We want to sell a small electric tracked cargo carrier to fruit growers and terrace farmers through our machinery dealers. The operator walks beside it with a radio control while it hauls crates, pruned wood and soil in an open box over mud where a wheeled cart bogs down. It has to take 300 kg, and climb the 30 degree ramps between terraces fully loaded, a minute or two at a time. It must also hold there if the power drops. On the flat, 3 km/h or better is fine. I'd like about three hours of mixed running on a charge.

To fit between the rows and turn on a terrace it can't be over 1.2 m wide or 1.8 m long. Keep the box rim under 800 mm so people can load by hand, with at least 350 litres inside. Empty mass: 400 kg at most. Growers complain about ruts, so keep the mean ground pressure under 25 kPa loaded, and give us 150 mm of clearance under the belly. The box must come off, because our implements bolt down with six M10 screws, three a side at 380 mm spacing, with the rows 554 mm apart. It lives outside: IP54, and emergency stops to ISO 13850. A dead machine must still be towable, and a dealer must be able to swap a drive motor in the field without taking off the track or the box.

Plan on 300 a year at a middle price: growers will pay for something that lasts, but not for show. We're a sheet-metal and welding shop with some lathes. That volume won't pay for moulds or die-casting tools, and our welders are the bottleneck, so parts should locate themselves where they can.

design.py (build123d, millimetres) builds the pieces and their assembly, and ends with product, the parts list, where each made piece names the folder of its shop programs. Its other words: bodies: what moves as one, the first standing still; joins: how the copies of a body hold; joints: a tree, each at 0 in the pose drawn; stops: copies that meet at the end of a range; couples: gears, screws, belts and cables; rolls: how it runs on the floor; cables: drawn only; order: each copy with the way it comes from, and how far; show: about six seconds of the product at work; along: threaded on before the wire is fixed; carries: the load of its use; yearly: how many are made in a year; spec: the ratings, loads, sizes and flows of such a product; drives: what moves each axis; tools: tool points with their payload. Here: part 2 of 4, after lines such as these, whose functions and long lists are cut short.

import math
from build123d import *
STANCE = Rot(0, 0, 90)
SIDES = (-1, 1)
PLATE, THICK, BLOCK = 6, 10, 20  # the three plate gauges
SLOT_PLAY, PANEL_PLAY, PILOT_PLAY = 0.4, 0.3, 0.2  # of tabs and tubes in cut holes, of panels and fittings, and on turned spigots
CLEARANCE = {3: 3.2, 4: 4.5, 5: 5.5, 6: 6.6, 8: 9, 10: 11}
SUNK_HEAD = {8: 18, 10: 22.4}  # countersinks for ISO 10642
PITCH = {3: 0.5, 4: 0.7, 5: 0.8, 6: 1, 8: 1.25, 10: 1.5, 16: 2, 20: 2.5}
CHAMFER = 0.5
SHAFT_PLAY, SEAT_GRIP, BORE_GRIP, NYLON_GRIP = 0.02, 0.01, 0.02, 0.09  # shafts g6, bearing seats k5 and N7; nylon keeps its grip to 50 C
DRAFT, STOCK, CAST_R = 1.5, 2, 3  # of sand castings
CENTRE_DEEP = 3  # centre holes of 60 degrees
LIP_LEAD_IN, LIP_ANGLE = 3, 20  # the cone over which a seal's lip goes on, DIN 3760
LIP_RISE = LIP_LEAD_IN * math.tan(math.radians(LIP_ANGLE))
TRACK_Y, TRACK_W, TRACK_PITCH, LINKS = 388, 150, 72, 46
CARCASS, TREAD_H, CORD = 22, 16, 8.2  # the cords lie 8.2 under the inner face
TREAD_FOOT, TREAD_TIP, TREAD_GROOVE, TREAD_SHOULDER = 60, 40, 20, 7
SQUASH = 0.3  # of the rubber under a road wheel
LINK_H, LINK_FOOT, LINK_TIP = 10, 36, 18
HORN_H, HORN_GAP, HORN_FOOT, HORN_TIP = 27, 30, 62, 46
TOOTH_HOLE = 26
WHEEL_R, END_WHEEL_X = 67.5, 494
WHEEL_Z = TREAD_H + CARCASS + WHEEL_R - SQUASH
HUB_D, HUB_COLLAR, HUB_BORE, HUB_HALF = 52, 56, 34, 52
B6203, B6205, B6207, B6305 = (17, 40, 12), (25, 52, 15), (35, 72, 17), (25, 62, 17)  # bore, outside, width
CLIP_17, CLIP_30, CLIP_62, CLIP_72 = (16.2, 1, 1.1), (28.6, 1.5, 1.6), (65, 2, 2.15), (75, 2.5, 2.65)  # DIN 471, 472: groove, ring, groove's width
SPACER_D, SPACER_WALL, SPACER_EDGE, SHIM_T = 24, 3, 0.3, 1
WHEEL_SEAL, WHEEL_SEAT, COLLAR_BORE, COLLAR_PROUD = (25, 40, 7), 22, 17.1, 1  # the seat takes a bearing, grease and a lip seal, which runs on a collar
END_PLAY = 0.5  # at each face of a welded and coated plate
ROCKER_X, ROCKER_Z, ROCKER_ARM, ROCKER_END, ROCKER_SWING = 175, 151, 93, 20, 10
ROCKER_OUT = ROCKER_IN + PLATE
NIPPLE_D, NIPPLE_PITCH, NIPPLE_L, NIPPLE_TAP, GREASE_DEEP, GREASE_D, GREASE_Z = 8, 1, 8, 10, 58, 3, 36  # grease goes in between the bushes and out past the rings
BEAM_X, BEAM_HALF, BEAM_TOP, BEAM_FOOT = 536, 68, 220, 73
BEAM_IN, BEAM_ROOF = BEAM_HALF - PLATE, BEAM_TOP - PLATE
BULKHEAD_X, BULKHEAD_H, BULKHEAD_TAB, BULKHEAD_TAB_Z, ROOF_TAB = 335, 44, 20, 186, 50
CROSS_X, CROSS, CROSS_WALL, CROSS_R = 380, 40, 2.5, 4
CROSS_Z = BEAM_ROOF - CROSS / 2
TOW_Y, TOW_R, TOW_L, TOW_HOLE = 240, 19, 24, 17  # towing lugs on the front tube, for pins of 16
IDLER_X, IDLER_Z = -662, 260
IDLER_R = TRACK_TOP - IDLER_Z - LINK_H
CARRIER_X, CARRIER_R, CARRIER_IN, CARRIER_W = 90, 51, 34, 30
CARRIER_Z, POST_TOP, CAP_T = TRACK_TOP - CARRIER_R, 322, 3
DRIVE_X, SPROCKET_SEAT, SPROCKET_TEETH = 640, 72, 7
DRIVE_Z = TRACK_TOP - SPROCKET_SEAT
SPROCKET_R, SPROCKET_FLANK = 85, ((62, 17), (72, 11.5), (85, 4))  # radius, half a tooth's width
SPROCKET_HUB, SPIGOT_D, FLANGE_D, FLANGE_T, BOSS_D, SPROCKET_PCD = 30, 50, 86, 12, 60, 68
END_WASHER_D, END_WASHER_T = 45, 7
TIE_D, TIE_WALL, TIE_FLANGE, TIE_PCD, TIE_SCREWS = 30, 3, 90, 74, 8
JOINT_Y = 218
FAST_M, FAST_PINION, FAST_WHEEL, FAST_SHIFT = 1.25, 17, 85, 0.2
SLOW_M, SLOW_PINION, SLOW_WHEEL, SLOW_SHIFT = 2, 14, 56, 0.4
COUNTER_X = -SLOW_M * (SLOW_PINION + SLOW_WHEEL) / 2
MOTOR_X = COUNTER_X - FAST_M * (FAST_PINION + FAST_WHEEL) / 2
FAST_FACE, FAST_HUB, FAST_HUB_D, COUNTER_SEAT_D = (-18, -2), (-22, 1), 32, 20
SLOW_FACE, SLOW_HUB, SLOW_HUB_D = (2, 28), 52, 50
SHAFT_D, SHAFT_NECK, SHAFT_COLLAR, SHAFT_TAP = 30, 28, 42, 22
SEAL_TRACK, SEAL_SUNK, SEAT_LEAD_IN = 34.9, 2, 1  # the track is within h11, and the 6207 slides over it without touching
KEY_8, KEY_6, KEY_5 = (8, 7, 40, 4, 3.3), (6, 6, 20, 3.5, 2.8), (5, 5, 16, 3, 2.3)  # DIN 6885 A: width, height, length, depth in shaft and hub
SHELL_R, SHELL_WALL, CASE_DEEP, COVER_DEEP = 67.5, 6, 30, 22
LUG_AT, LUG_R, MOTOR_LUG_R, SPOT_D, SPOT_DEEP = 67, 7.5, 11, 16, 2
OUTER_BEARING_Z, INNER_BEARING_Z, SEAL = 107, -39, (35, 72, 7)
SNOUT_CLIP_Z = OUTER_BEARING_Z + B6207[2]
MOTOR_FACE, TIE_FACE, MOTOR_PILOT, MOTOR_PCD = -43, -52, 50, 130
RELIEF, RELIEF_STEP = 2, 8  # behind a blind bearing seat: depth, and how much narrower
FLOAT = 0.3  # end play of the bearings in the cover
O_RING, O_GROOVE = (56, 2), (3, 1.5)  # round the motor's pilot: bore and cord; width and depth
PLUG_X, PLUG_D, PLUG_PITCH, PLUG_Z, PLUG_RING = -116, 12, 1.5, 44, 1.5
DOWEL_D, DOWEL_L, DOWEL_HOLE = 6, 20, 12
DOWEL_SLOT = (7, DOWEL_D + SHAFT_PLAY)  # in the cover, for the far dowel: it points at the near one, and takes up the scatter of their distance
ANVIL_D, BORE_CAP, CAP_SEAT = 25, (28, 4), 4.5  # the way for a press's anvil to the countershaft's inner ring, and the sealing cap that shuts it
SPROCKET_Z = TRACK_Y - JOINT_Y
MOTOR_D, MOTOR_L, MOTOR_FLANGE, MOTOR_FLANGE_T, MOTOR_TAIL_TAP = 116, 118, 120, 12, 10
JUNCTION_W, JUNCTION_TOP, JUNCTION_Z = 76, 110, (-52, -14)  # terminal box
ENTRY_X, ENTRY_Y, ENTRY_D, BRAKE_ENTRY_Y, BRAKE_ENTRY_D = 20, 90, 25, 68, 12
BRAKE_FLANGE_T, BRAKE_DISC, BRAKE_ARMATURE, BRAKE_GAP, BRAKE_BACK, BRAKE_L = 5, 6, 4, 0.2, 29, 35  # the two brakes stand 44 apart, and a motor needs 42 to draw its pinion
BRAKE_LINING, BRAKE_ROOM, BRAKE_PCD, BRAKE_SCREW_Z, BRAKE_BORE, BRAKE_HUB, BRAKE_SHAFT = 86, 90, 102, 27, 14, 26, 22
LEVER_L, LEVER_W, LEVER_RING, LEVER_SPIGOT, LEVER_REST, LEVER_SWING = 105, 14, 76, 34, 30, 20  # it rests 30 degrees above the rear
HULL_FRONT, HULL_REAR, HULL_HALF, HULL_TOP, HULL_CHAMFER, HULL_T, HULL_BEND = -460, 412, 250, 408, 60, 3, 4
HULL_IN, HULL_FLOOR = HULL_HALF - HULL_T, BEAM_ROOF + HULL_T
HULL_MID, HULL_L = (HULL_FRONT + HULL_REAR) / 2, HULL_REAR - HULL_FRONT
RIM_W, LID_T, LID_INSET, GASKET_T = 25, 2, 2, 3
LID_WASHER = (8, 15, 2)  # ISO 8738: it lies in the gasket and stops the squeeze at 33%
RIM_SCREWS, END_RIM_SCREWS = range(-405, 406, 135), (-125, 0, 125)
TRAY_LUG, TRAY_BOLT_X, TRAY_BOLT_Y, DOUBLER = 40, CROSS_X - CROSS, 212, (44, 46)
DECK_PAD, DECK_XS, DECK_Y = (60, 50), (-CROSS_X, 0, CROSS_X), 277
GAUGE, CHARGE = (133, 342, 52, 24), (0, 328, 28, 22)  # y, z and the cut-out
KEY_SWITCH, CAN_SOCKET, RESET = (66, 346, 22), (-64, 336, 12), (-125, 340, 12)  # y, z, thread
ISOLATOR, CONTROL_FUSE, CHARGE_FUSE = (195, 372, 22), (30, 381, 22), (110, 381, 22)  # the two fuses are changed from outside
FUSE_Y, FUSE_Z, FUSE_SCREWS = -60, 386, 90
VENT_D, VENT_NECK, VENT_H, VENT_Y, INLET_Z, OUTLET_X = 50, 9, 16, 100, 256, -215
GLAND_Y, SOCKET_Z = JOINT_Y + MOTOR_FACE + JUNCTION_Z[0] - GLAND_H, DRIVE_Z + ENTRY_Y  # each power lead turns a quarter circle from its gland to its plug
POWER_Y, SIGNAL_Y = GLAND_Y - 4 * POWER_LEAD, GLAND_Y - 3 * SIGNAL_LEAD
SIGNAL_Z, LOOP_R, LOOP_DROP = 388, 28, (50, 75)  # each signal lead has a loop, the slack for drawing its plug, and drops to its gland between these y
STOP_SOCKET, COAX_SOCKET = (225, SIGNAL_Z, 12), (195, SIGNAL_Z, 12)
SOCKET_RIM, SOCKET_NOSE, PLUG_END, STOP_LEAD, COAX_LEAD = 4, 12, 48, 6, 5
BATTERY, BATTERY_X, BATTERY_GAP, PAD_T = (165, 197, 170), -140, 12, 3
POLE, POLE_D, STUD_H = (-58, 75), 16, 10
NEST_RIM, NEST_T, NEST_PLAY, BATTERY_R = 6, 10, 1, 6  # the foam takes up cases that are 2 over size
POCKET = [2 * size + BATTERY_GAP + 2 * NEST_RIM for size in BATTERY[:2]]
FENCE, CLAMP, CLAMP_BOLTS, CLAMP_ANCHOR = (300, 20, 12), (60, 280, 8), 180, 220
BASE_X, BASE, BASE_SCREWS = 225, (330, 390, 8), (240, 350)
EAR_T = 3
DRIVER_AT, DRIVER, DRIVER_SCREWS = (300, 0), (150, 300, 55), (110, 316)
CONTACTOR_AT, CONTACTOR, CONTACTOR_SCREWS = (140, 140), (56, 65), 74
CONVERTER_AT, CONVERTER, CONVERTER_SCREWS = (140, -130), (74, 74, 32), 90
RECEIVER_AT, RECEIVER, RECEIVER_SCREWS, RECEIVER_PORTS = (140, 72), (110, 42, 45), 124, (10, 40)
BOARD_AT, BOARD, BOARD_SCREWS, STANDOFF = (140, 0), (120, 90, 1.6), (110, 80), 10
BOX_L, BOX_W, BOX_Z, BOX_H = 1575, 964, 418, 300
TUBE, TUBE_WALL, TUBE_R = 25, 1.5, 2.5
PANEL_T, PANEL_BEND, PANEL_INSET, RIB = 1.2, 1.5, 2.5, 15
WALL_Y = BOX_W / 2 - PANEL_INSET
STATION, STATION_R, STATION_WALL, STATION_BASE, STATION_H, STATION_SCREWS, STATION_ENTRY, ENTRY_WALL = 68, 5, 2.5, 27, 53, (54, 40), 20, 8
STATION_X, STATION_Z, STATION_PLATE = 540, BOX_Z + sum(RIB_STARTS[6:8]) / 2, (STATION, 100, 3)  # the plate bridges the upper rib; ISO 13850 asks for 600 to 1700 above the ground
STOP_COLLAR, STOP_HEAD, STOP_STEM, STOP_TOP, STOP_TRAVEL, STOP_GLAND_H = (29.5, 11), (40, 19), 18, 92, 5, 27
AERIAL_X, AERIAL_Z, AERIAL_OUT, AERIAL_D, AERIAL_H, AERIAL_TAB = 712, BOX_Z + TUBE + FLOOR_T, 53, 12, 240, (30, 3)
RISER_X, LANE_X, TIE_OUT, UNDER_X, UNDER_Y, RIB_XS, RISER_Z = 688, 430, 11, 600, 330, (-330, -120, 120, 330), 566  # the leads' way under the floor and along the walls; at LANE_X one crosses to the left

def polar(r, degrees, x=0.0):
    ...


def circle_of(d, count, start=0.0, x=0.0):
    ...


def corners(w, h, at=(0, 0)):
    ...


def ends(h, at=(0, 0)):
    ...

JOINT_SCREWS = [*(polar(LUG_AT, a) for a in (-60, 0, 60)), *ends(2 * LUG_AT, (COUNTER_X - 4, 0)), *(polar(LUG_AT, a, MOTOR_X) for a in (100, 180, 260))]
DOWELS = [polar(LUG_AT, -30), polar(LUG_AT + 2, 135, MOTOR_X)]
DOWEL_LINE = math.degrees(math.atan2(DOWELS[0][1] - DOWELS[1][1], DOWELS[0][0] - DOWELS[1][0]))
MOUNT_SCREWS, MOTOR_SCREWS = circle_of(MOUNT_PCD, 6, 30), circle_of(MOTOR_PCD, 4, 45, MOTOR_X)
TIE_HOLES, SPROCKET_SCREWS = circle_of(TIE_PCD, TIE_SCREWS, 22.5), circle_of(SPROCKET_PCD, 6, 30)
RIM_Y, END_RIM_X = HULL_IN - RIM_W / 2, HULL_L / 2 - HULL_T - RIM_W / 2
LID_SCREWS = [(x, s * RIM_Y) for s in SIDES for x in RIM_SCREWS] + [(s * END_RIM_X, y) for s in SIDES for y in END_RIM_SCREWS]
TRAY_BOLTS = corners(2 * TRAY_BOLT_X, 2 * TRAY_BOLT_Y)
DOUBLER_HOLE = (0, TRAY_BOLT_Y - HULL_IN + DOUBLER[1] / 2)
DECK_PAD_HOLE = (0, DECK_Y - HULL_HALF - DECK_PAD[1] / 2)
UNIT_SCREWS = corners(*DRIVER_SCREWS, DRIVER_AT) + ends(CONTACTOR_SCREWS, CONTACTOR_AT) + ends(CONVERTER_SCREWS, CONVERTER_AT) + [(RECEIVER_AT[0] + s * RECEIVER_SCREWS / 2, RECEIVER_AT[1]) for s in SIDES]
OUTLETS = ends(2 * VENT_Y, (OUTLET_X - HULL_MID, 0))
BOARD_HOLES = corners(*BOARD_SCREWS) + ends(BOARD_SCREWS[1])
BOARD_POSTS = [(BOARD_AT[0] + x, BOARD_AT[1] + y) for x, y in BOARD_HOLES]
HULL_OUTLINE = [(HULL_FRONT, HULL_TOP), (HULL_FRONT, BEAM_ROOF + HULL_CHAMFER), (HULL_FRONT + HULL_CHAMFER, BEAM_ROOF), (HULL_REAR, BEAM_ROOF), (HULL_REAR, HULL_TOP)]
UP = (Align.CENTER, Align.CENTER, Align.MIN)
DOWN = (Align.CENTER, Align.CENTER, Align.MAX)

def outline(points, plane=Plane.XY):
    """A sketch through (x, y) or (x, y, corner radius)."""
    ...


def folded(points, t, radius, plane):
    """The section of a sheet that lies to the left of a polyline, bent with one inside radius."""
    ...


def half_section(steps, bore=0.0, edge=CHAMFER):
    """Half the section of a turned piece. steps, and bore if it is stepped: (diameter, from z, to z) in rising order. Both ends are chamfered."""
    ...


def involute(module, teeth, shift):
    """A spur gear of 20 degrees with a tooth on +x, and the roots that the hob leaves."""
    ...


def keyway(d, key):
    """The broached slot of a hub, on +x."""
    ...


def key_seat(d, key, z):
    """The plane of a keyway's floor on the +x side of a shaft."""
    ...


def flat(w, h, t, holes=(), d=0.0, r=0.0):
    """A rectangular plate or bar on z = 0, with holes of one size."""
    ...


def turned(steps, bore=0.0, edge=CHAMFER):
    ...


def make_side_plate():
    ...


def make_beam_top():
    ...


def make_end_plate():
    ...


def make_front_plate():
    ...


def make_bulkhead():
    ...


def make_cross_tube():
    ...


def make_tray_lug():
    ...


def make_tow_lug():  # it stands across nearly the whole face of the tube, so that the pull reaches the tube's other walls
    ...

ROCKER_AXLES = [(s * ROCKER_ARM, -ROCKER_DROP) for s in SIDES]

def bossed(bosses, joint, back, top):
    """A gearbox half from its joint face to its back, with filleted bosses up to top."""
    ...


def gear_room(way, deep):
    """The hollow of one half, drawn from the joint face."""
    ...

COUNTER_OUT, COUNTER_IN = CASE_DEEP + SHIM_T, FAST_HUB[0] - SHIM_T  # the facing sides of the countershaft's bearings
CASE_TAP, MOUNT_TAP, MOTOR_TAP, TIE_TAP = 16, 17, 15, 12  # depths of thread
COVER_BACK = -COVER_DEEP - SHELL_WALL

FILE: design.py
def cover_pattern():
    pad = MOTOR_FACE - STOCK
    with BuildPart() as cover:
        with BuildSketch(mode=Mode.PRIVATE) as bosses:  # motor pad with four arms, and the bearing bosses
            with Locations((MOTOR_X, 0)):
                Circle(MOTOR_PILOT / 2 + 10)
                for angle in (45, 135):
                    SlotCenterToCenter(MOTOR_PCD, 2 * MOTOR_LUG_R - 2, rotation=angle)
            with Locations((COUNTER_X, 0)):
                Circle(B6203[1] / 2 + 6)
                Rectangle(-COUNTER_X, B6203[1] + 12, align=(Align.MIN, Align.CENTER))
            with Locations((MOTOR_X / 2, 0)):
                Rectangle(-MOTOR_X, 2 * MOTOR_LUG_R)
            Circle(TIE_FLANGE / 2 + 3)
            fillet([v for v in bosses.vertices() if abs(v.Y) < MOTOR_PILOT / 2 + 10 and MOTOR_X - MOTOR_PILOT / 2 - 11 < v.X < 0 and abs(v.X - COUNTER_X) > 1], CAST_R + 0.5)
        add(bossed(bosses.sketch, STOCK, COVER_BACK, pad))
        with Locations((0, 0, pad)):
            Cone(TIE_FLANGE / 2 - 0.3, TIE_FLANGE / 2, pad - TIE_FACE + STOCK, align=DOWN)
    return cover.part


def cover_core():
    with BuildPart() as core:
        add(gear_room(-1, COVER_DEEP))
        for x, d, floor in ((0, B6205[1], INNER_BEARING_Z), (COUNTER_X, B6203[1], COUNTER_IN - B6203[2])):
            with Locations((x, 0, -COVER_DEEP)):
                Cone(d / 2 - 6, d / 2 - 3, -floor - COVER_DEEP - STOCK, align=DOWN)
        with Locations((MOTOR_X, 0, -COVER_DEEP)):
            Cylinder(MOTOR_PILOT / 2 - 3, STOCK - MOTOR_FACE - COVER_DEEP, align=DOWN)
    return core.part


def make_gear_cover():
    wide = 4 * SHELL_R - 2 * MOTOR_X
    with BuildPart() as cover:
        add(cover_pattern())
        add(cover_core(), mode=Mode.SUBTRACT)
        Box(wide, wide, STOCK, align=UP, mode=Mode.SUBTRACT)
        with Locations((0, 0, TIE_FACE)):
            Box(wide, wide, STOCK, align=DOWN, mode=Mode.SUBTRACT)
        with Locations((COUNTER_X + 10, 0, MOTOR_FACE)):
            Box(wide, wide, STOCK, align=(Align.MAX, Align.CENTER, Align.MAX), mode=Mode.SUBTRACT)
        for x, d, floor in ((0, B6205[1], FLOAT - INNER_BEARING_Z), (COUNTER_X, B6203[1], FLOAT + B6203[2] - COUNTER_IN)):
            with Locations((x, 0)):
                Cylinder(d / 2, floor, align=DOWN, mode=Mode.SUBTRACT)
                Cylinder((d - RELIEF_STEP) / 2, floor + RELIEF, align=DOWN, mode=Mode.SUBTRACT)
            with Locations((x, 0, -COVER_DEEP)):
                Cone(d / 2, d / 2 + SEAT_LEAD_IN, SEAT_LEAD_IN, align=DOWN, mode=Mode.SUBTRACT)
        with Locations((MOTOR_X, 0, MOTOR_FACE)):
            Hole(MOTOR_PILOT / 2)
            Cone(MOTOR_PILOT / 2 + CHAMFER, MOTOR_PILOT / 2, CHAMFER, align=UP, mode=Mode.SUBTRACT)
        with BuildSketch(Plane((MOTOR_X, 0, MOTOR_FACE))):
            Circle(O_RING[0] / 2 + O_GROOVE[0])
            Circle(O_RING[0] / 2, mode=Mode.SUBTRACT)
        extrude(amount=O_GROOVE[1], mode=Mode.SUBTRACT)
        with Locations(*[(x, y, COVER_BACK + SPOT_DEEP) for x, y in JOINT_SCREWS]):
            Hole(CLEARANCE[6] / 2)
            Cylinder(SPOT_D / 2, SPOT_DEEP, align=DOWN, mode=Mode.SUBTRACT)
        with Locations(DOWELS[0]):
            Cylinder(DOWEL_D / 2, DOWEL_HOLE, align=DOWN, mode=Mode.SUBTRACT)
        with BuildSketch():
            with Locations(DOWELS[1]):
                SlotOverall(*DOWEL_SLOT, rotation=DOWEL_LINE)
        extrude(amount=-DOWEL_HOLE, mode=Mode.SUBTRACT)
        for holes, face, d, deep in ((MOTOR_SCREWS, MOTOR_FACE, 8, MOTOR_TAP), (TIE_HOLES, TIE_FACE, 5, TIE_TAP)):
            with Locations(*[(x, y, face) for x, y in holes]):
                Cylinder(d / 2, deep, align=UP, mode=Mode.SUBTRACT)
                Cylinder(round(d - PITCH[d], 1) / 2, deep + 3, align=UP, mode=Mode.SUBTRACT)
    return cover.part


SPROCKET_SEAT_Z = SPROCKET_Z - SPROCKET_HUB
SHAFT_END = SPROCKET_Z + SPROCKET_HUB - END_WASHER_T - 1
KEY_ZS = ((SLOW_FACE[0] + SLOW_HUB) / 2, (SPROCKET_SEAT_Z + SHAFT_END) / 2)
COUNTER_KEY_Z = sum(FAST_HUB) / 2
TRACK_START = SNOUT_CLIP_Z + 1


def make_output_shaft():
    seat, (floor, _, width), gear = SHAFT_D - SHAFT_PLAY, CLIP_30, SLOW_FACE[0]
    steps = [(B6205[0] + SEAT_GRIP, INNER_BEARING_Z, INNER_BEARING_Z + B6205[2]), (SHAFT_NECK, INNER_BEARING_Z + B6205[2], FAST_FACE[1] + 0.5),
             (seat, FAST_FACE[1] + 0.5, gear - width), (floor, gear - width, gear), (seat, gear, SLOW_HUB), (SHAFT_COLLAR, SLOW_HUB, OUTER_BEARING_Z),
             (B6207[0] + SEAT_GRIP, OUTER_BEARING_Z, TRACK_START), (SEAL_TRACK, TRACK_START, SPROCKET_SEAT_Z), (seat, SPROCKET_SEAT_Z, SHAFT_END)]
    with BuildPart() as shaft:
        revolve(half_section(steps, edge=1), Axis.Z)
        r = SEAL_TRACK / 2
        revolve(outline([(r, SPROCKET_SEAT_Z - LIP_LEAD_IN), (r, SPROCKET_SEAT_Z), (r - LIP_RISE, SPROCKET_SEAT_Z)], Plane.XZ), Axis.Z, mode=Mode.SUBTRACT)
        with BuildSketch(*[key_seat(SHAFT_D, KEY_8, z) for z in KEY_ZS]):
            SlotOverall(KEY_8[2], KEY_8[0])
        extrude(amount=KEY_8[1], mode=Mode.SUBTRACT)
        with Locations((0, 0, SHAFT_END)):
            Cylinder(5, SHAFT_TAP, align=DOWN, mode=Mode.SUBTRACT)
    return shaft.part


def bore_section(d, low, high):
    """A hole with a lead-in at each mouth."""
    return outline([(0, low), (d / 2 + CHAMFER, low), (d / 2, low + CHAMFER), (d / 2, high - CHAMFER), (d / 2 + CHAMFER, high), (0, high)], Plane.XZ)


def make_output_gear():
    with BuildPart() as gear:
        extrude(Plane.XY.offset(SLOW_FACE[0]) * involute(SLOW_M, SLOW_WHEEL, -SLOW_SHIFT), SLOW_FACE[1] - SLOW_FACE[0])
        revolve(half_section([(SLOW_HUB_D, SLOW_FACE[1], SLOW_HUB)], edge=0), Axis.Z)
        revolve(bore_section(SHAFT_D, SLOW_FACE[0], SLOW_HUB), Axis.Z, mode=Mode.SUBTRACT)
        extrude(keyway(SHAFT_D, KEY_8), SLOW_HUB, mode=Mode.SUBTRACT)
    return gear.part


def make_counter_gear():
    with BuildPart() as gear:
        extrude(Plane.XY.offset(FAST_FACE[0]) * involute(FAST_M, FAST_WHEEL, -FAST_SHIFT), FAST_FACE[1] - FAST_FACE[0])
        revolve(half_section([(FAST_HUB_D, *FAST_HUB)], edge=0), Axis.Z)
        revolve(bore_section(COUNTER_SEAT_D, *FAST_HUB), Axis.Z, mode=Mode.SUBTRACT)
        extrude(keyway(COUNTER_SEAT_D, KEY_6), -FAST_HUB[0], both=True, mode=Mode.SUBTRACT)
    return gear.part


COUNTER_STEPS = [(B6203[0] + SEAT_GRIP, COUNTER_IN - B6203[2], FAST_HUB[0]), (COUNTER_SEAT_D - SHAFT_PLAY, FAST_HUB[0], CASE_DEEP), (B6203[0] + SEAT_GRIP, CASE_DEEP, COUNTER_OUT + B6203[2])]


def make_countershaft():
    with BuildPart() as shaft:
        revolve(half_section(COUNTER_STEPS), Axis.Z)
        extrude(Plane.XY.offset(FAST_HUB[1]) * involute(SLOW_M, SLOW_PINION, SLOW_SHIFT), CASE_DEEP - FAST_HUB[1])
        with BuildSketch(key_seat(COUNTER_SEAT_D, KEY_6, COUNTER_KEY_Z)):
            SlotOverall(KEY_6[2], KEY_6[0])
        extrude(amount=KEY_6[1], mode=Mode.SUBTRACT)
        with Locations(Plane.XY.offset(COUNTER_STEPS[0][1]), Plane.YX.offset(-COUNTER_STEPS[2][2])):
            Cone(CENTRE_DEEP * math.tan(math.radians(30)), 0, CENTRE_DEEP, align=UP, mode=Mode.SUBTRACT)  # it is hobbed and ground between centres
    return shaft.part


def make_sprocket():
    tooth = [(r, way * math.degrees(w / r)) for way, flank in ((-1, SPROCKET_FLANK), (1, SPROCKET_FLANK[::-1])) for r, w in flank]
    with BuildPart() as sprocket:
        with BuildSketch():
            with BuildLine():
                for k in range(SPROCKET_TEETH):
                    p = [polar(r, a + 360 * k / SPROCKET_TEETH) for r, a in tooth]
                    Polyline(*p[:3])
                    RadiusArc(p[2], p[3], -SPROCKET_R)
                    Polyline(*p[3:])
                    RadiusArc(p[5], polar(tooth[0][0], tooth[0][1] + 360 * (k + 1) / SPROCKET_TEETH), -tooth[0][0])
            make_face()
            Circle((SPIGOT_D + PILOT_PLAY) / 2, mode=Mode.SUBTRACT)
            with Locations(*SPROCKET_SCREWS):
                Circle(CLEARANCE[8] / 2, mode=Mode.SUBTRACT)
        extrude(amount=BLOCK)
    return sprocket.part


def make_sprocket_hub():
    back, recess = BLOCK / 2 + FLANGE_T, SPROCKET_HUB - END_WASHER_T
    with BuildPart() as hub:
        revolve(half_section([(SPIGOT_D, -SPROCKET_HUB, BLOCK / 2), (FLANGE_D, BLOCK / 2, back), (BOSS_D, back, SPROCKET_HUB)],
                             [(SHAFT_D, -SPROCKET_HUB, recess), (END_WASHER_D + 1, recess, SPROCKET_HUB)]), Axis.Z)
        extrude(keyway(SHAFT_D, KEY_8), SPROCKET_HUB, both=True, mode=Mode.SUBTRACT)
        with Locations(*SPROCKET_SCREWS):
            Hole(4)
    return hub.part


def make_end_washer():
    with BuildPart() as washer:
        revolve(half_section([(END_WASHER_D, 0, END_WASHER_T)]), Axis.Z)
        with Locations((0, 0, END_WASHER_T)):
            CounterSinkHole(CLEARANCE[10] / 2, SUNK_HEAD[10] / 2, counter_sink_angle=90)
    return washer.part


TIE_Y = JOINT_Y + TIE_FACE - SHIM_T


def make_tie_tube():
    return turned([(TIE_D, 2 - TIE_Y, TIE_Y - 2)], TIE_D - 2 * TIE_WALL, 0)


def make_tie_flange():
    with BuildPart() as flange:
        with BuildSketch():
            Circle(TIE_FLANGE / 2)
            Circle((TIE_D + SLOT_PLAY) / 2, mode=Mode.SUBTRACT)
            with Locations(*TIE_HOLES):
                Circle(CLEARANCE[5] / 2, mode=Mode.SUBTRACT)
        extrude(amount=PLATE)
    return flange.part


def make_tie_shim():  # its gauge is picked to suit the welded frame
    with BuildPart() as shim:
        Cylinder(TIE_FLANGE / 2, SHIM_T, align=UP)
        with Locations(*TIE_HOLES):
            Hole(CLEARANCE[5] / 2)
    return shim.part


# ---------------------------------------------------------------- hull

FRONT_WALL = Plane((HULL_FRONT, 0, 0), x_dir=(0, -1, 0), z_dir=(-1, 0, 0))
REAR_WALL = Plane((HULL_REAR, 0, 0), x_dir=(0, 1, 0), z_dir=(1, 0, 0))
POWER_SOCKETS, SIGNAL_SOCKETS = [(s * POWER_Y, SOCKET_Z, 32) for s in SIDES], [(s * SIGNAL_Y, SIGNAL_Z, 12) for s in SIDES]
INLETS = [(s * VENT_Y, INLET_Z, VENT_D) for s in SIDES]
FUSE_HOLES = [(FUSE_Y + s * FUSE_SCREWS / 2, FUSE_Z, 5.2) for s in SIDES]


def on_front(y, z, *_):
    return FRONT_WALL.location * Pos(-y, z)


def on_rear(y, z, *_):
    return REAR_WALL.location * Pos(y, z)


def make_tray():
    with BuildPart() as tray:
        extrude(folded(HULL_OUTLINE, HULL_T, HULL_BEND, Plane.XZ), HULL_IN, both=True)
        for place, holes in ((on_front, [KEY_SWITCH, CAN_SOCKET, RESET, ISOLATOR, CONTROL_FUSE, CHARGE_FUSE, *FUSE_HOLES]), (on_rear, [STOP_SOCKET, COAX_SOCKET, *INLETS, *POWER_SOCKETS, *SIGNAL_SOCKETS])):
            for y, z, d in holes:
                with Locations(place(y, z)):
                    Cylinder((d + PANEL_PLAY) / 2, HULL_T, align=DOWN, mode=Mode.SUBTRACT)
        for y, z, w, h in (GAUGE, CHARGE):
            with Locations(on_front(y, z)):
                Box(w + PANEL_PLAY, h + PANEL_PLAY, HULL_T, align=DOWN, mode=Mode.SUBTRACT)
        with Locations(*TRAY_BOLTS):
            Hole(CLEARANCE[10] / 2)
        with Locations(*corners(*BASE_SCREWS, (BASE_X, 0))):
            Hole(CLEARANCE[6] / 2)
        with Locations(*ends(CLAMP_BOLTS, (BATTERY_X, 0))):
            Hole(CLEARANCE[8] / 2)
    return tray.part


def make_tray_side():
    with BuildPart() as side:
        extrude(outline([(*p, (HULL_BEND + HULL_T) * (p[1] < HULL_TOP)) for p in HULL_OUTLINE]), HULL_T)
    return side.part


def make_tray_doubler():  # it takes a bolt's pull to the side wall
    return flat(*DOUBLER, PLATE, [DOUBLER_HOLE], CLEARANCE[10], 2)


def make_side_rim():
    return flat(HULL_L - 2 * HULL_T, RIM_W, PLATE, [(x, 0) for x in RIM_SCREWS], 6)


def make_end_rim():
    return flat(2 * (HULL_IN - RIM_W), RIM_W, PLATE, [(y, 0) for y in END_RIM_SCREWS], 6)


def make_deck_pad():
    return flat(*DECK_PAD, BLOCK, [DECK_PAD_HOLE], 10, 2)


def make_lid():
    with BuildPart() as lid:
        add(flat(HULL_L - 2 * LID_INSET, 2 * (HULL_HALF - LID_INSET), LID_T, LID_SCREWS, CLEARANCE[6], 5))
        with Locations(*OUTLETS):
            Hole((VENT_D + PANEL_PLAY) / 2)
    return lid.part


def make_gasket():
    with BuildPart() as gasket:
        add(flat(HULL_L - 2 * LID_INSET, 2 * (HULL_HALF - LID_INSET), GASKET_T, LID_SCREWS, LID_WASHER[1], 5))
        with BuildSketch():
            RectangleRounded(2 * END_RIM_X - RIM_W, 2 * RIM_Y - RIM_W, 5)
        extrude(amount=GASKET_T, mode=Mode.SUBTRACT)
    return gasket.part


def make_battery_fence():
    return flat(*FENCE)


def make_battery_pad():
    return flat(*(size - NEST_PLAY for size in POCKET), PAD_T, ends(CLAMP_BOLTS), CLEARANCE[8], 5)


def make_battery_nest():
    with BuildPart() as nest:
        with BuildSketch():
            RectangleRounded(*(size - NEST_PLAY for size in POCKET), 5)
            with GridLocations(BATTERY[0] + BATTERY_GAP, BATTERY[1] + BATTERY_GAP, 2, 2):
                RectangleRounded(*BATTERY[:2], BATTERY_R, mode=Mode.SUBTRACT)
            with Locations(*ends(CLAMP_BOLTS)):
                Circle(CLEARANCE[8] / 2, mode=Mode.SUBTRACT)
        extrude(amount=NEST_T)
    return nest.part


def make_battery_clamp():  # it ends short of the link between the front and rear blocks
    return flat(*CLAMP, ends(CLAMP_BOLTS), CLEARANCE[8])


def make_clamp_anchor():  # under the tray
    return flat(CLAMP_ANCHOR, *FENCE[1:], [(s * CLAMP_BOLTS / 2, 0) for s in SIDES], 8)


BASE_TAPS = {6: corners(*BASE_SCREWS), 5: [(x - BASE_X, y) for x, y in UNIT_SCREWS], 3: [(x - BASE_X, y) for x, y in BOARD_POSTS]}


def make_equipment_plate():
    with BuildPart() as plate:
        add(flat(*BASE, r=8))
        for d, holes in BASE_TAPS.items():
            with Locations(*holes):
                Hole(d / 2)
    return plate.part


def make_control_board():
    return flat(*BOARD, BOARD_HOLES, CLEARANCE[3])


# ---------------------------------------------------------------- bought: track

TRACK_WHEELS = [(DRIVE_X, DRIVE_Z, SPROCKET_SEAT), (IDLER_X, IDLER_Z, IDLER_R + LINK_H), *((s * END_WHEEL_X, WHEEL_Z, WHEEL_R - SQUASH) for s in SIDES)]


def track_wraps():
    """For each wheel that bends the track: centre, radius, and the angles at which it runs on and off."""
    offs = []
    for (x, z, r), (x2, z2, r2) in zip(TRACK_WHEELS, TRACK_WHEELS[1:] + TRACK_WHEELS[:1]):
        offs.append(math.degrees(math.atan2(z2 - z, x2 - x) - math.acos((r - r2) / math.hypot(x2 - x, z2 - z))) % 360)
    return [(Vector(x, z), r, on, off) for (x, z, r), on, off in zip(TRACK_WHEELS, [offs[-1] - 360, *offs], offs)]


def track_loop(out):
    """The area inside a line that runs this far outside the track's inner face."""
    arcs = [[c + Vector(polar(r + out, a)) for a in (on, (on + off) / 2, off)] for c, r, on, off in track_wraps()]
    with BuildSketch() as loop:
        with BuildLine():
            for arc, following in zip(arcs, arcs[1:] + arcs[:1]):
                ThreePointArc(*arc)
                Line(arc[2], following[0])
        make_face()
    return loop.sketch


def track_places(phase):
    """A place on the inner face for each pitch, x outward; phase 0 is a tooth hole."""
    wraps, runs = track_wraps(), []
    for (c, r, on, off), (c2, r2, *_) in zip(wraps, wraps[1:] + wraps[:1]):
        a, b = c + Vector(polar(r, off)), c2 + Vector(polar(r2, off))
        runs.append((math.radians(off - on) * (r + CORD), lambda t, c=c, r=r, on=on, off=off: (c + Vector(polar(r, on + (off - on) * t)), on + (off - on) * t)))
        runs.append(((b - a).length, lambda t, a=a, b=b, off=off: (a + (b - a) * t, off)))
    whole, places = sum(length for length, _ in runs), []
    for k in range(LINKS):
        s = (math.radians(-wraps[0][2]) * (SPROCKET_SEAT + CORD) + (k + phase) * whole / LINKS) % whole
        for length, at in runs:
            if s <= length:
                places.append(Location(at(s / length)[0], (0, 0, at(s / length)[1])))
                break
            s -= length
    return places


def make_track():
    sunk = 6
    with BuildPart() as tread:  # one pitch: two blocks outside, the forged link with its two guide horns inside
        extrude(outline([(CARCASS - sunk, -TREAD_FOOT / 2 - 3), (CARCASS + TREAD_H, -TREAD_TIP / 2), (CARCASS + TREAD_H, TREAD_TIP / 2), (CARCASS - sunk, TREAD_FOOT / 2 + 3)]), TRACK_W / 2, both=True)
        for s in SIDES:
            extrude(outline([(CARCASS, s * TRACK_W / 2), (CARCASS + TREAD_H, s * TRACK_W / 2), (CARCASS + TREAD_H, s * (TRACK_W / 2 - TREAD_SHOULDER))], Plane.XZ), TREAD_FOOT, both=True, mode=Mode.SUBTRACT)
        extrude(outline([(CARCASS - sunk, -TREAD_GROOVE / 4), (CARCASS + TREAD_H, -TREAD_GROOVE / 2), (CARCASS + TREAD_H, TREAD_GROOVE / 2), (CARCASS - sunk, TREAD_GROOVE / 4)], Plane.XZ), TREAD_FOOT, both=True, mode=Mode.SUBTRACT)
    with BuildPart() as link:
        extrude(outline([(3, -LINK_FOOT / 2 - 2), (-LINK_H, -LINK_TIP / 2), (-LINK_H, LINK_TIP / 2), (3, LINK_FOOT / 2 + 2)]), HORN_GAP / 2, both=True)
        for s in SIDES:
            foot, tip = (HORN_FOOT - HORN_GAP) / 2, (HORN_TIP - HORN_GAP) / 2
            with BuildSketch(Plane((3, 0, s * (HORN_GAP + foot) / 2), x_dir=(0, 1, 0), z_dir=(1, 0, 0))):
                Rectangle(LINK_FOOT + 4, foot)
            with BuildSketch(Plane((-HORN_H, 0, s * (HORN_GAP + tip) / 2), x_dir=(0, 1, 0), z_dir=(1, 0, 0))):
                Rectangle(LINK_TIP + 4, tip)
            loft(ruled=True)
    with BuildPart() as track:
        extrude(track_loop(CARCASS) - track_loop(0), TRACK_W / 2, both=True)
        with Locations(*track_places(0.5)):
            add(tread.part)
            add(link.part)
        with Locations(*track_places(0)):
            Box(2 * CARCASS + 2, TOOTH_HOLE, TOOTH_HOLE - 2, mode=Mode.SUBTRACT)
    return track.part


# ---------------------------------------------------------------- bought: motor and brake

BRAKE_SCREWS = circle_of(BRAKE_PCD, 3, 90)
ROTOR_D, ROTOR_SPAN, MOTOR_SHAFT = 64, (-98, -20), 24
NECK = 13  # threaded length of glands and round panel fittings
ENTRIES = [*((s * ENTRY_X, ENTRY_Y, ENTRY_D) for s in SIDES), (0, BRAKE_ENTRY_Y, BRAKE_ENTRY_D)]


def make_motor_case():  # a gear motor's flange, with four M8 on a circle of 130; pilot and pinion are ordered to suit
    with BuildPart() as motor:
        with BuildSketch():
            RectangleRounded(MOTOR_FLANGE, MOTOR_FLANGE, 10)
            with Locations(*circle_of(MOTOR_PCD, 4, 45)):
                Circle(CLEARANCE[8] / 2, mode=Mode.SUBTRACT)
        extrude(amount=-MOTOR_FLANGE_T)
        revolve(half_section([(MOTOR_D, -MOTOR_L, 0), (MOTOR_PILOT - 0.04, 0, 5)]), Axis.Z)
        with Locations((0, ROTOR_D / 2, JUNCTION_Z[0])):
            Box(JUNCTION_W, JUNCTION_TOP - ROTOR_D / 2, JUNCTION_Z[1] - JUNCTION_Z[0], align=(Align.CENTER, Align.MIN, Align.MIN))
        for x, y, d in ENTRIES:
            with Locations((x, y, JUNCTION_Z[0])):
                Cylinder(d / 2, NECK + 2, align=UP, mode=Mode.SUBTRACT)
        revolve(half_section([(MOTOR_SHAFT + 0.2, -MOTOR_L, ROTOR_SPAN[0] - 2), (ROTOR_D + 2, ROTOR_SPAN[0] - 2, ROTOR_SPAN[1] + 2), (MOTOR_SHAFT + 0.2, ROTOR_SPAN[1] + 2, 5)], edge=0), Axis.Z, mode=Mode.SUBTRACT)
        with Locations(*[(x, y, -MOTOR_L) for x, y in BRAKE_SCREWS]):
            Cylinder(2.5, MOTOR_TAIL_TAP, align=UP, mode=Mode.SUBTRACT)
    return motor.part


def make_motor_rotor():
    pinion = FAST_FACE[0] - 2 - MOTOR_FACE
    with BuildPart() as rotor:
        revolve(half_section([(BRAKE_BORE - SHAFT_PLAY, -MOTOR_L - BRAKE_SHAFT, -MOTOR_L), (MOTOR_SHAFT, -MOTOR_L, ROTOR_SPAN[0]), (ROTOR_D, *ROTOR_SPAN), (MOTOR_SHAFT, ROTOR_SPAN[1], pinion)], edge=0), Axis.Z)
        extrude(Plane.XY.offset(pinion) * involute(FAST_M, FAST_PINION, FAST_SHIFT), FAST_FACE[1] - FAST_FACE[0] + 3)
        with BuildSketch(key_seat(BRAKE_BORE, KEY_5, -MOTOR_L - BRAKE_SHAFT / 2)):
            SlotOverall(KEY_5[2], KEY_5[0])
        extrude(amount=KEY_5[1])  # the brake's key
    return rotor.part


ARMATURE_Z = BRAKE_FLANGE_T + BRAKE_DISC


def make_brake_flange():  # the steel counter face; its O-rings, to motor and body, come with the brake and are left out
    with BuildPart() as flange:
        revolve(half_section([(MOTOR_D, 0, BRAKE_FLANGE_T)], BRAKE_HUB + 2, 0), Axis.Z)
        with Locations(*BRAKE_SCREWS):
            Hole(CLEARANCE[5] / 2)
    return flange.part

def make_brake_body():  # a closed cup; the release lever turns on its back, in any of three notches
    magnet, room = ARMATURE_Z + BRAKE_ARMATURE + BRAKE_GAP, BRAKE_SHAFT + 2
    swing = math.radians(LEVER_SWING)
    apex = -LEVER_W / 2 / math.sin(swing)
    with BuildPart() as body:
        revolve(half_section([(MOTOR_D, BRAKE_FLANGE_T, BRAKE_L)], [(BRAKE_ROOM, BRAKE_FLANGE_T, magnet), (BRAKE_HUB + 2, magnet, room), (0, room, BRAKE_L)], 0), Axis.Z)
        with BuildSketch(Plane.XY.offset(BRAKE_BACK)):
            Circle(LEVER_RING / 2 + 1)
            with PolarLocations(0, 3, LEVER_REST):
                add(outline([(apex, 0), polar(LEVER_L, -LEVER_SWING, apex), polar(LEVER_L, LEVER_SWING, apex)]))
            Circle(LEVER_SPIGOT / 2, mode=Mode.SUBTRACT)
        extrude(amount=BRAKE_L, mode=Mode.SUBTRACT)
        with Locations((0, MOTOR_D / 2 - 2, BRAKE_FLANGE_T + 1)):  # the lead's potted outlet
            Box(14, BRAKE_ENTRY_Y + 8 - MOTOR_D / 2, 16, align=(Align.CENTER, Align.MIN, Align.MIN))
        with Locations(*[(x, y, BRAKE_L) for x, y in BRAKE_SCREWS]):
            CounterBoreHole(CLEARANCE[5] / 2, 4.75, BRAKE_L - BRAKE_SCREW_Z)
    return body.part


def make_brake_plate():
    return turned([(BRAKE_ROOM - 0.4, ARMATURE_Z, ARMATURE_Z + BRAKE_ARMATURE)], BRAKE_HUB + 2, 0)


def make_brake_rotor():
    with BuildPart() as rotor:
        revolve(half_section([(BRAKE_HUB, 2, BRAKE_FLANGE_T), (BRAKE_LINING, BRAKE_FLANGE_T, ARMATURE_Z), (BRAKE_HUB, ARMATURE_Z, BRAKE_SHAFT)], BRAKE_BORE, 0), Axis.Z)
        extrude(keyway(BRAKE_BORE, KEY_5), BRAKE_SHAFT, mode=Mode.SUBTRACT)
    return rotor.part


def make_brake_lever():  # turned either way, its ball ramp lifts the armature, latches, and opens a switch in the stop loop
    with BuildPart() as lever:
        with BuildSketch(Plane.XY.offset(BRAKE_BACK)):
            Circle(LEVER_RING / 2)
            with Locations((LEVER_L / 2, 0)):
                SlotOverall(LEVER_L, LEVER_W)
            Circle((LEVER_SPIGOT + 0.1) / 2, mode=Mode.SUBTRACT)
        extrude(amount=BRAKE_L - BRAKE_BACK)
    return lever.part


# ---------------------------------------------------------------- bought: bearings and fasteners

def make_inner_ring(size):
    d, outside, width = size
    return turned([(d + 0.32 * (outside - d), 0, width)], d, 0)


def make_outer_ring(size):
    """With its two sunk seals."""
    d, outside, width = size
    lip, land = d + 0.32 * (outside - d) + 0.3, outside - 0.25 * (outside - d)
    return turned([(outside, 0, width)], [(land, 0, 0.6), (lip, 0.6, width - 0.6), (land, width - 0.6, width)], 0.3)


def make_shaft_circlip(clip, lug, back, gap):
    inner = clip[0] / 2
    with BuildPart() as ring:
        with BuildSketch():
            with Locations((0, 0.2 * back)):
                Circle(inner + 0.8 * back)
            Rectangle(gap + 2 * lug, inner + lug, align=(Align.CENTER, Align.MAX))
            Circle(inner + lug, mode=Mode.INTERSECT)
            Circle(inner, mode=Mode.SUBTRACT)
            Rectangle(gap, 2 * inner + lug, align=(Align.CENTER, Align.MAX), mode=Mode.SUBTRACT)
            with Locations(*[polar(inner + lug / 2, -90 + s * math.degrees((gap + lug) / (2 * inner + lug))) for s in SIDES]):
                Circle(0.22 * lug, mode=Mode.SUBTRACT)
        extrude(amount=clip[1])
    return ring.part


def make_bore_circlip(clip):
    outer = clip[0] / 2
    with BuildPart() as ring:
        with BuildSketch():
            Circle(outer)
            with Locations((1, 0)):
                Circle(outer - 4.4, mode=Mode.SUBTRACT)
            with Locations(*[polar(outer - 4.4, s * 14) for s in SIDES]):
                Circle(3)
                Circle(1.25, mode=Mode.SUBTRACT)
            Rectangle(2 * outer, 8, align=(Align.MIN, Align.CENTER), mode=Mode.SUBTRACT)
        extrude(amount=clip[1])
    return ring.part


def make_seal(track, bore, w):
    r, outer = track / 2, bore / 2
    with BuildPart() as seal:
        revolve(outline([(outer - 0.6, 0), (outer, 0.7), (outer, w), (outer - 2, w), (outer - 2.4, 2), (r + 2.2, 2), (r + 2.4, w - 0.4), (r + 1.6, w - 0.4), (r, 5), (r + 1.4, 1.6), (r, 0.7), (r, 0.3), (r + 1.5, 0)], Plane.XZ), Axis.Z)
    return seal.part


def make_bore_cap():  # a rubber-coated steel cup, open toward the gears
    (d, w), wall = BORE_CAP, 1.5
    return turned([(d, 0, w)], [(d - 2 * wall, 0, w - wall), (0, w - wall, w)], 0.3)


def make_o_ring(size):
    with BuildPart() as ring:
        Torus(sum(size) / 2, size[1] / 2)
    return ring.part


def make_grease_nipple():  # the flush kind, with a funnel for the gun's point and a slot for the driver
    with BuildPart() as nipple:
        revolve(outline([(1, -NIPPLE_L), (NIPPLE_D / 2, -NIPPLE_L), (NIPPLE_D / 2, 0), (2.5, 0), (1, -1.5), (0, -1.5), (0, -3), (1, -3)], Plane.XZ), Axis.Z)
        Box(NIPPLE_D, 1.2, 1, align=DOWN, mode=Mode.SUBTRACT)
    return nipple.part


def make_key(key):
    with BuildPart() as bar:
        with BuildSketch():
            SlotOverall(key[2], key[0])
        extrude(amount=key[1])
    return bar.part


def screw(d, length, head, key, socket_z, socket_deep):
    """A socket screw; head: half its section."""
    with BuildPart() as piece:
        revolve(outline([(0, -length), (d / 2 - 0.5, -length), (d / 2, 0.5 - length), *head, (0, socket_z)], Plane.XZ), Axis.Z)
        with BuildSketch(Plane.XY.offset(socket_z)):
            RegularPolygon(key / 2, 6, major_radius=False)
        extrude(amount=-socket_deep, mode=Mode.SUBTRACT)
    return piece.part


def make_cap_screw(d, length):
    head, key = {3: (5.5, 2.5), 5: (8.5, 4), 6: (10, 5), 8: (13, 6), 10: (16, 8)}[d]
    return screw(d, length, [(d / 2, 0), (head / 2, 0), (head / 2, 0.9 * d), (head / 2 - 0.1 * d, d)], key, d, 0.55 * d)


def make_button_screw(d, length):
    head, key = {4: (7.6, 2.5), 5: (9.5, 3), 6: (10.5, 4), 10: (17.5, 6)}[d]
    return screw(d, length, [(d / 2, 0), (head / 2, 0), (head / 2, 0.1 * d), (0.4 * head, 0.37 * d), (0.62 * key, 0.55 * d)], key, 0.55 * d, 0.35 * d)


def make_countersunk_screw(d, length):
    return screw(d, length, [(d / 2, -0.62 * d), (1.12 * d, 0)], {8: 5, 10: 6}[d], 0, 0.4 * d)


def make_oil_plug():
    return screw(PLUG_D, 12, [(PLUG_D / 2, 0), (8.5, 0), (8.5, 2.5), (8, 3)], 6, 3, 7)


def make_nut(d, across, height):
    with BuildPart() as nut:
        with BuildSketch():
            RegularPolygon(across / 2, 6, major_radius=False)
            Circle(d / 2, mode=Mode.SUBTRACT)
        extrude(amount=height)
    return nut.part


def make_standoff():
    with BuildPart() as standoff:
        with BuildSketch():
            RegularPolygon(2.75, 6, major_radius=False)
        extrude(amount=STANDOFF)
        Cylinder(1.5, 6, align=DOWN)
        with Locations((0, 0, STANDOFF)):
            Cylinder(1.5, 6, align=DOWN, mode=Mode.SUBTRACT)
    return standoff.part


# ---------------------------------------------------------------- bought: electrics

def make_battery():
    with BuildPart() as battery:
        Box(*BATTERY, align=UP)
        fillet(battery.edges().filter_by(Axis.Z), BATTERY_R)
        with Locations(*[(POLE[0], s * POLE[1], BATTERY[2]) for s in SIDES]):
            Cylinder(POLE_D / 2, STUD_H, align=UP)
    return battery.part


DRIVER_STUDS = {"plus": (-55, 60), "minus": (-55, -60), "can": (-55, 0), "power": (20, POWER_Y), "signal": (40, SIGNAL_Y)}


def make_driver():
    with BuildPart() as driver:
        add(flat(DRIVER[0], DRIVER_SCREWS[1] + 14, EAR_T, corners(*DRIVER_SCREWS), CLEARANCE[5], 4))
        Box(*DRIVER, align=UP)
        with Locations((0, 0, DRIVER[2])):
            with Locations(DRIVER_STUDS["plus"], DRIVER_STUDS["minus"]):
                Cylinder(7, STUD_H, align=UP)
            with Locations(*ends(2 * DRIVER_STUDS["power"][1], (DRIVER_STUDS["power"][0], 0))):
                Box(60, 22, STUD_H, align=UP)  # three-pole motor plugs
            with Locations(DRIVER_STUDS["can"], *ends(2 * DRIVER_STUDS["signal"][1], (DRIVER_STUDS["signal"][0], 0))):
                Box(16, 20, STUD_H, align=UP)  # signal plugs
    return driver.part


def make_contactor():
    with BuildPart() as contactor:
        add(flat(30, CONTACTOR_SCREWS + 14, EAR_T, ends(CONTACTOR_SCREWS), CLEARANCE[5], 4))
        Cylinder(CONTACTOR[0] / 2, CONTACTOR[1], align=UP)
        with Locations(*[(s * CONTACTOR[0] / 4, 0, CONTACTOR[1]) for s in SIDES]):
            Cylinder(6, STUD_H, align=UP)
    return contactor.part


def make_converter():
    with BuildPart() as converter:
        add(flat(30, CONVERTER_SCREWS + 14, EAR_T, ends(CONVERTER_SCREWS), CLEARANCE[5], 4))
        Box(*CONVERTER, align=UP)
        with Locations((0, 0, CONVERTER[2])):
            with GridLocations(0, 9, 1, 7):
                Box(CONVERTER[0], 4, 6, align=DOWN, mode=Mode.SUBTRACT)
    return converter.part


def make_receiver():
    with BuildPart() as receiver:
        add(flat(RECEIVER_SCREWS + 14, 30, EAR_T, [(s * RECEIVER_SCREWS / 2, 0) for s in SIDES], CLEARANCE[5], 4))
        Box(*RECEIVER, align=UP)
        with Locations(*[(x, 0, RECEIVER[2]) for x in RECEIVER_PORTS]):
            Cylinder(7, STUD_H, align=UP)  # plugs for the board's lead and the aerial's
    return receiver.part


FUSE, FUSE_STUDS = (110, 28, 26), 60


def make_fuse_holder():
    with BuildPart() as holder:
        Box(*FUSE, align=DOWN)
        with GridLocations(FUSE_SCREWS, 0, 2, 1):
            Cylinder(2.5, 10, align=DOWN, mode=Mode.SUBTRACT)
        with Locations(*[(s * FUSE_STUDS / 2, 0, -FUSE[2]) for s in SIDES]):
            Cylinder(6, STUD_H, align=DOWN)
    return holder.part


def make_panel_fuse():
    return turned([(20, -CONTACTS_DEEP, -NECK), (22, -NECK, 0), (28, 0, 3), (22, 3, 16)])


def make_vent():
    with BuildPart() as vent:
        revolve(half_section([(VENT_D, -VENT_NECK, 0), (VENT_D + 8, 0, VENT_H)], [(VENT_D - 8, -VENT_NECK, VENT_H - 2), (0, VENT_H - 2, VENT_H)], 0), Axis.Z)
        with Locations((0, 0, VENT_H - 2)):
            with PolarLocations(VENT_D / 2, 8):
                Box(16, 13, 11, align=DOWN, mode=Mode.SUBTRACT)  # windows; the filter behind them is left out
    return vent.part


def make_cable_clip(out):
    with BuildPart() as clip:
        Box(20, 14, 2, align=UP)
        Box(5, 5, out, align=UP)
        with Locations(Plane.YZ * Pos(0, out)):
            Cylinder(6.5, 5)
            Hole(5)  # the tie is drawn round the thickest lead
    return clip.part


def make_snap_in(w, h, deep):
    """A panel fitting with a bezel and a barb at each end."""
    with BuildPart() as unit:
        Box(w + 4, h + 4, 2, align=UP)
        Box(w, h, deep, align=DOWN)
        for s in SIDES:
            extrude(outline([(s * w / 2, -HULL_T), (s * (w / 2 + 0.8), -HULL_T), (s * w / 2, -HULL_T - 8)], Plane.XZ), h / 4, both=True)
            with Locations((s * (w / 2 - 1.8), 0, -1)):
                Box(1.4, h, deep, align=DOWN, mode=Mode.SUBTRACT)
        with Locations((0, 0, 2)):
            Box(w - 6, h - 6, 1.5, align=DOWN, mode=Mode.SUBTRACT)
    return unit.part


def station_half(start, end):
    """Base or lid of a stop station, open at end."""
    way = math.copysign(1, end - start)
    with BuildPart() as half:
        with BuildSketch(Plane.XY.offset(start)):
            RectangleRounded(STATION, STATION, STATION_R)
        extrude(amount=end - start)
        with BuildSketch(Plane.XY.offset(start + way * STATION_WALL)):
            RectangleRounded(STATION - 2 * STATION_WALL, STATION - 2 * STATION_WALL, STATION_R - STATION_WALL / 2)
        extrude(amount=end - start, mode=Mode.SUBTRACT)
    return half.part


def make_stop_box():
    with BuildPart() as base:
        add(station_half(0, STATION_BASE))
        with GridLocations(*STATION_SCREWS, 2, 2):
            Hole(CLEARANCE[4] / 2)
        with GridLocations(STATION - ENTRY_WALL, 0, 2, 1):
            Box(ENTRY_WALL, STATION_ENTRY + 6, STATION_BASE, align=UP)
        with Locations(Plane.YZ * Pos(0, STATION_BASE / 2)):
            Hole(STATION_ENTRY / 2)
    return base.part


def make_stop_lid():
    with BuildPart() as lid:
        add(station_half(STATION_H, STATION_BASE))
        fillet(lid.edges().group_by(Axis.Z)[-1], 2)
        Cylinder(11.1, STATION_H, align=UP, mode=Mode.SUBTRACT)
        with Locations(*[(x, y, STATION_H) for x, y in corners(STATION - 13, STATION - 13)]):
            Cylinder(3, 3, mode=Mode.SUBTRACT)  # the sunk lid screws
    return lid.part


def make_stop_contacts():
    under, top = STATION_H - STATION_WALL, STATION_H + STOP_COLLAR[1]
    guide = top - STOP_TRAVEL - 1
    return turned([(29, under - 30, under), (22, under, STATION_H), (STOP_COLLAR[0], STATION_H, top)], [(0, under - 30, guide), (STOP_STEM + 0.1, guide, top)], 0)


def make_stop_button():
    neck = STOP_TOP - STOP_HEAD[1]
    with BuildPart() as button:
        revolve(half_section([(STOP_STEM, STATION_H + STOP_COLLAR[1] - 1, neck), (STOP_HEAD[0], neck, STOP_TOP)], edge=0), Axis.Z)
        fillet(button.edges().group_by(Axis.Z)[-1], 9)
    return button.part


def make_key_switch():
    with BuildPart() as switch:
        revolve(half_section([(22, -NECK, 0), (28, 0, 8), (18, 8, 12)]), Axis.Z)
        with Locations((0, 0, 12)):
            Box(2, 9, 8, align=DOWN, mode=Mode.SUBTRACT)
    return switch.part


def make_isolator_knob():
    with BuildPart() as knob:
        revolve(half_section([(22, -NECK, 0), (36, 0, 8)]), Axis.Z)
        with Locations((0, 0, 8)):
            Box(44, 9, 18, align=UP)
    return knob.part


CONTACTS_DEEP, GAUGE_DEEP, CHARGE_DEEP, SOCKET_DEEP = 47, 22, 30, 19  # behind the wall's front


def make_contacts(w, h):
    with BuildPart() as block:
        with Locations((0, 0, 3 - NECK)):
            Box(w, h, CONTACTS_DEEP - NECK + 3, align=DOWN)
            Cylinder(11, 3, align=DOWN, mode=Mode.SUBTRACT)  # it clips over the barrel's end
        fillet(block.edges().filter_by(Axis.Z).filter_by(GeomType.LINE).filter_by(lambda e: e.length > NECK), 2)
    return block.part


def make_gland(d, across, height, cable):
    with BuildPart() as gland:
        revolve(half_section([(d, -NECK, 0), (across - 2, 0, height)], edge=0), Axis.Z)
        fillet(gland.edges().group_by(Axis.Z)[-1], (across - cable) / 2 - 2)
        with BuildSketch(Plane.XY, Plane.XY.offset(height / 2 - 4)):
            RegularPolygon(across / 2, 6, major_radius=False)
        extrude(amount=7)
        Hole(cable / 2)
    return gland.part


def make_socket(d):
    """A round panel socket; its nose has the thread and the keyway for its plug."""
    with BuildPart() as socket:
        revolve(half_section([(d, -SOCKET_DEEP, 0), (d + 5, 0, SOCKET_RIM), (d, SOCKET_RIM, SOCKET_RIM + SOCKET_NOSE)]), Axis.Z)
        with Locations((0, d / 4, SOCKET_RIM + SOCKET_NOSE)):
            Box(d / 6, d / 6, SOCKET_NOSE / 2, align=DOWN, mode=Mode.SUBTRACT)
    return socket.part


def make_plug(d, lead):
    """With its coupling nut and its key; the contacts are left out."""
    nose = SOCKET_RIM + SOCKET_NOSE
    with BuildPart() as plug:
        revolve(half_section([(d + 6, SOCKET_RIM, nose + 6), (d + 3, nose + 6, PLUG_END - 10), (lead + 6, PLUG_END - 10, PLUG_END)], [(d, SOCKET_RIM, nose), (0, nose, PLUG_END - 12), (lead, PLUG_END - 12, PLUG_END)], 0), Axis.Z)
        with Locations((0, d / 4, nose)):
            Box(d / 8, d / 8, SOCKET_NOSE / 2 - 1, align=DOWN)
    return plug.part


# ---------------------------------------------------------------- places

def across(x, y, z, way=-1):
    """A place whose z axis points across the vehicle, along way * y."""
    return Location((x, y, z), (-90 * way, 0, 0))


def along(x, y, z):
    """A place whose z axis points to the rear."""
    return Plane((x, y, z), x_dir=(0, 1, 0), z_dir=(1, 0, 0)).location


def pairs(places, z):
    """Two places for each, z from its middle and facing away from each other."""
    return [p * Rot(turn, 0, 0) * Pos(0, 0, z) for p in places for turn in (0, 180)]


def spread(places, points, z=0.0, flip=False):
    return [p * Pos(x, y, z) * Rot(180 * flip, 0, 0) for p in places for x, y in points]


WHEEL_XS = [s * x for s in SIDES for x in (END_WHEEL_X, ROCKER_X + ROCKER_ARM, ROCKER_X - ROCKER_ARM)[::-s]]
TRACKS = [s * TRACK_Y for s in SIDES]
COUNTER_TURN = 180 / SLOW_PINION
STATION_Y, RIB_Y, FLOOR_Z = WALL_Y + STATION_PLATE[2], WALL_Y - RIB, BOX_Z + TUBE

if __name__ == "__main__":
    floor = [Location()]
    wheels = [across(x, y, WHEEL_Z) for y in TRACKS for x in WHEEL_XS]
    end_wheels = [across(s * END_WHEEL_X, y, WHEEL_Z) for y in TRACKS for s in SIDES]
    rockers = [across(s * ROCKER_X, y, ROCKER_Z) for y in TRACKS for s in SIDES]
    rocker_wheels = spread(rockers, ROCKER_AXLES)
    idlers = [across(IDLER_X, y, IDLER_Z) for y in TRACKS]
    carriers = [across(CARRIER_X, y, CARRIER_Z) for y in TRACKS]
    carrier_discs = [across(CARRIER_X, y + s * (CARRIER_IN + CARRIER_W / 2), CARRIER_Z) for y in TRACKS for s in SIDES]
    boxes = [across(DRIVE_X, s * JOINT_Y, DRIVE_Z, s) for s in SIDES]
    counters = [b * Pos(COUNTER_X, 0) * Rot(0, 0, COUNTER_TURN) for b in boxes]
    rotors = [b * Pos(MOTOR_X, 0, MOTOR_FACE) * Rot(0, 0, -COUNTER_TURN * FAST_WHEEL / FAST_PINION) for b in boxes]
    motors = [b * Pos(MOTOR_X, 0, MOTOR_FACE) * Rot(0, 0, 90 + 90 * s) for b, s in zip(boxes, SIDES)]
    brakes = [m * Pos(0, 0, -MOTOR_L) * Rot(0, 180, 0) for m in motors]
    entries = [[m * Pos(-s * x, y, JUNCTION_Z[0]) * Rot(180, 0, 0) for m, s in zip(motors, SIDES)] for x, y, _ in ENTRIES]
    pivots = [across(x * ROCKER_X, s * TRACK_Y, ROCKER_Z, s) for s in SIDES for x in SIDES]
    stations = [across(s * STATION_X, s * STATION_Y, STATION_Z, s) for s in SIDES]
    station_entries = [place * Pos(s * STATION / 2, 0, STATION_BASE / 2) * Rot(0, 90 * s, 0) for place in stations for s in SIDES]
    aerial = Pos(AERIAL_X, WALL_Y + AERIAL_OUT, AERIAL_Z)
    under_floor = [Pos(x, y, FLOOR_Z) * Rot(180, 0, turn) for socket, lane in ((STOP_SOCKET, RISER_X), (COAX_SOCKET, AERIAL_X)) for x, y, turn in ((UNDER_X, socket[0], 0), (lane, UNDER_Y, 90))]
    under_floor += [Pos(LANE_X, y, FLOOR_Z) * Rot(180, 0, 90) for y in (-UNDER_Y, 0, UNDER_Y)]
    on_wall = [across(x, s * WALL_Y, RISER_Z, s) * Rot(0, 0, 90) for x, s in ((RISER_X, 1), (LANE_X, 1), (LANE_X, -1))] + [across(x, -RIB_Y, STATION_Z) for x in RIB_XS]
    hubs = [b * Pos(0, 0, SPROCKET_Z) for b in boxes]
    small_bearings = (pairs(wheels, HUB_HALF - WHEEL_SEAT) + pairs(carrier_discs, CARRIER_W / 2 - B6203[2])
                      + [c * Pos(0, 0, z) for c in counters for z in (COUNTER_OUT, COUNTER_IN - B6203[2])])
    shims = [c * Pos(0, 0, z) for c in counters for z in (CASE_DEEP, COUNTER_IN)]
    pivot_clips = [across(x * ROCKER_X, y + s * (BEAM_HALF + END_PLAY + PLATE * (s * y < 0)), ROCKER_Z, s) for y in TRACKS for x in SIDES for s in SIDES]
    clips = pairs(end_wheels, BEAM_HALF + END_PLAY) + pivot_clips + pairs(rocker_wheels, ROCKER_OUT + END_PLAY) + pairs(carriers, CARRIER_IN + CARRIER_W)
    side_walls, end_walls = [Rot(0, 0, 0), Rot(0, 0, 180)], [Rot(0, 0, -90), Rot(0, 0, 90)]
    behind = Pos(0, 0, -HULL_T) * Rot(180, 0, 0)
    lid_z = HULL_TOP + LID_WASHER[2]
    outlets = spread([Pos(HULL_MID, 0)], OUTLETS, lid_z + LID_T)

    def many(piece, places):
        return [STANCE * place * piece for place in places]

    assembly = Compound(children=[
        *many(make_side_plate(), [across(0, y + dy, 0) for y in TRACKS for dy in (-BEAM_IN, BEAM_HALF)]),  # Side plate
        *many(make_beam_top(), [Pos(0, y, BEAM_ROOF) for y in TRACKS]),  # Beam top
        *many(make_front_plate(), [Pos(0, y, BEAM_ROOF) * Rot(0, 0, 180) for y in TRACKS]),  # Front plate
        *many(make_end_plate(), [Pos(0, y, BEAM_ROOF) for y in TRACKS]),  # End plate
        *many(make_bulkhead(), [along(s * BULKHEAD_X - PLATE / 2, y, BEAM_ROOF) for y in TRACKS for s in SIDES]),  # Bulkhead
        *many(make_cross_tube(), [Pos(s * CROSS_X, 0, CROSS_Z) for s in SIDES]),  # Cross tube
        *many(make_tray_lug(), spread(floor, TRAY_BOLTS, BEAM_ROOF - THICK)),  # Tray lug
        *many(make_tow_lug(), [across(-CROSS_X - CROSS / 2 - TOW_L, s * TOW_Y + THICK / 2, CROSS_Z) for s in SIDES]),  # Tow lug
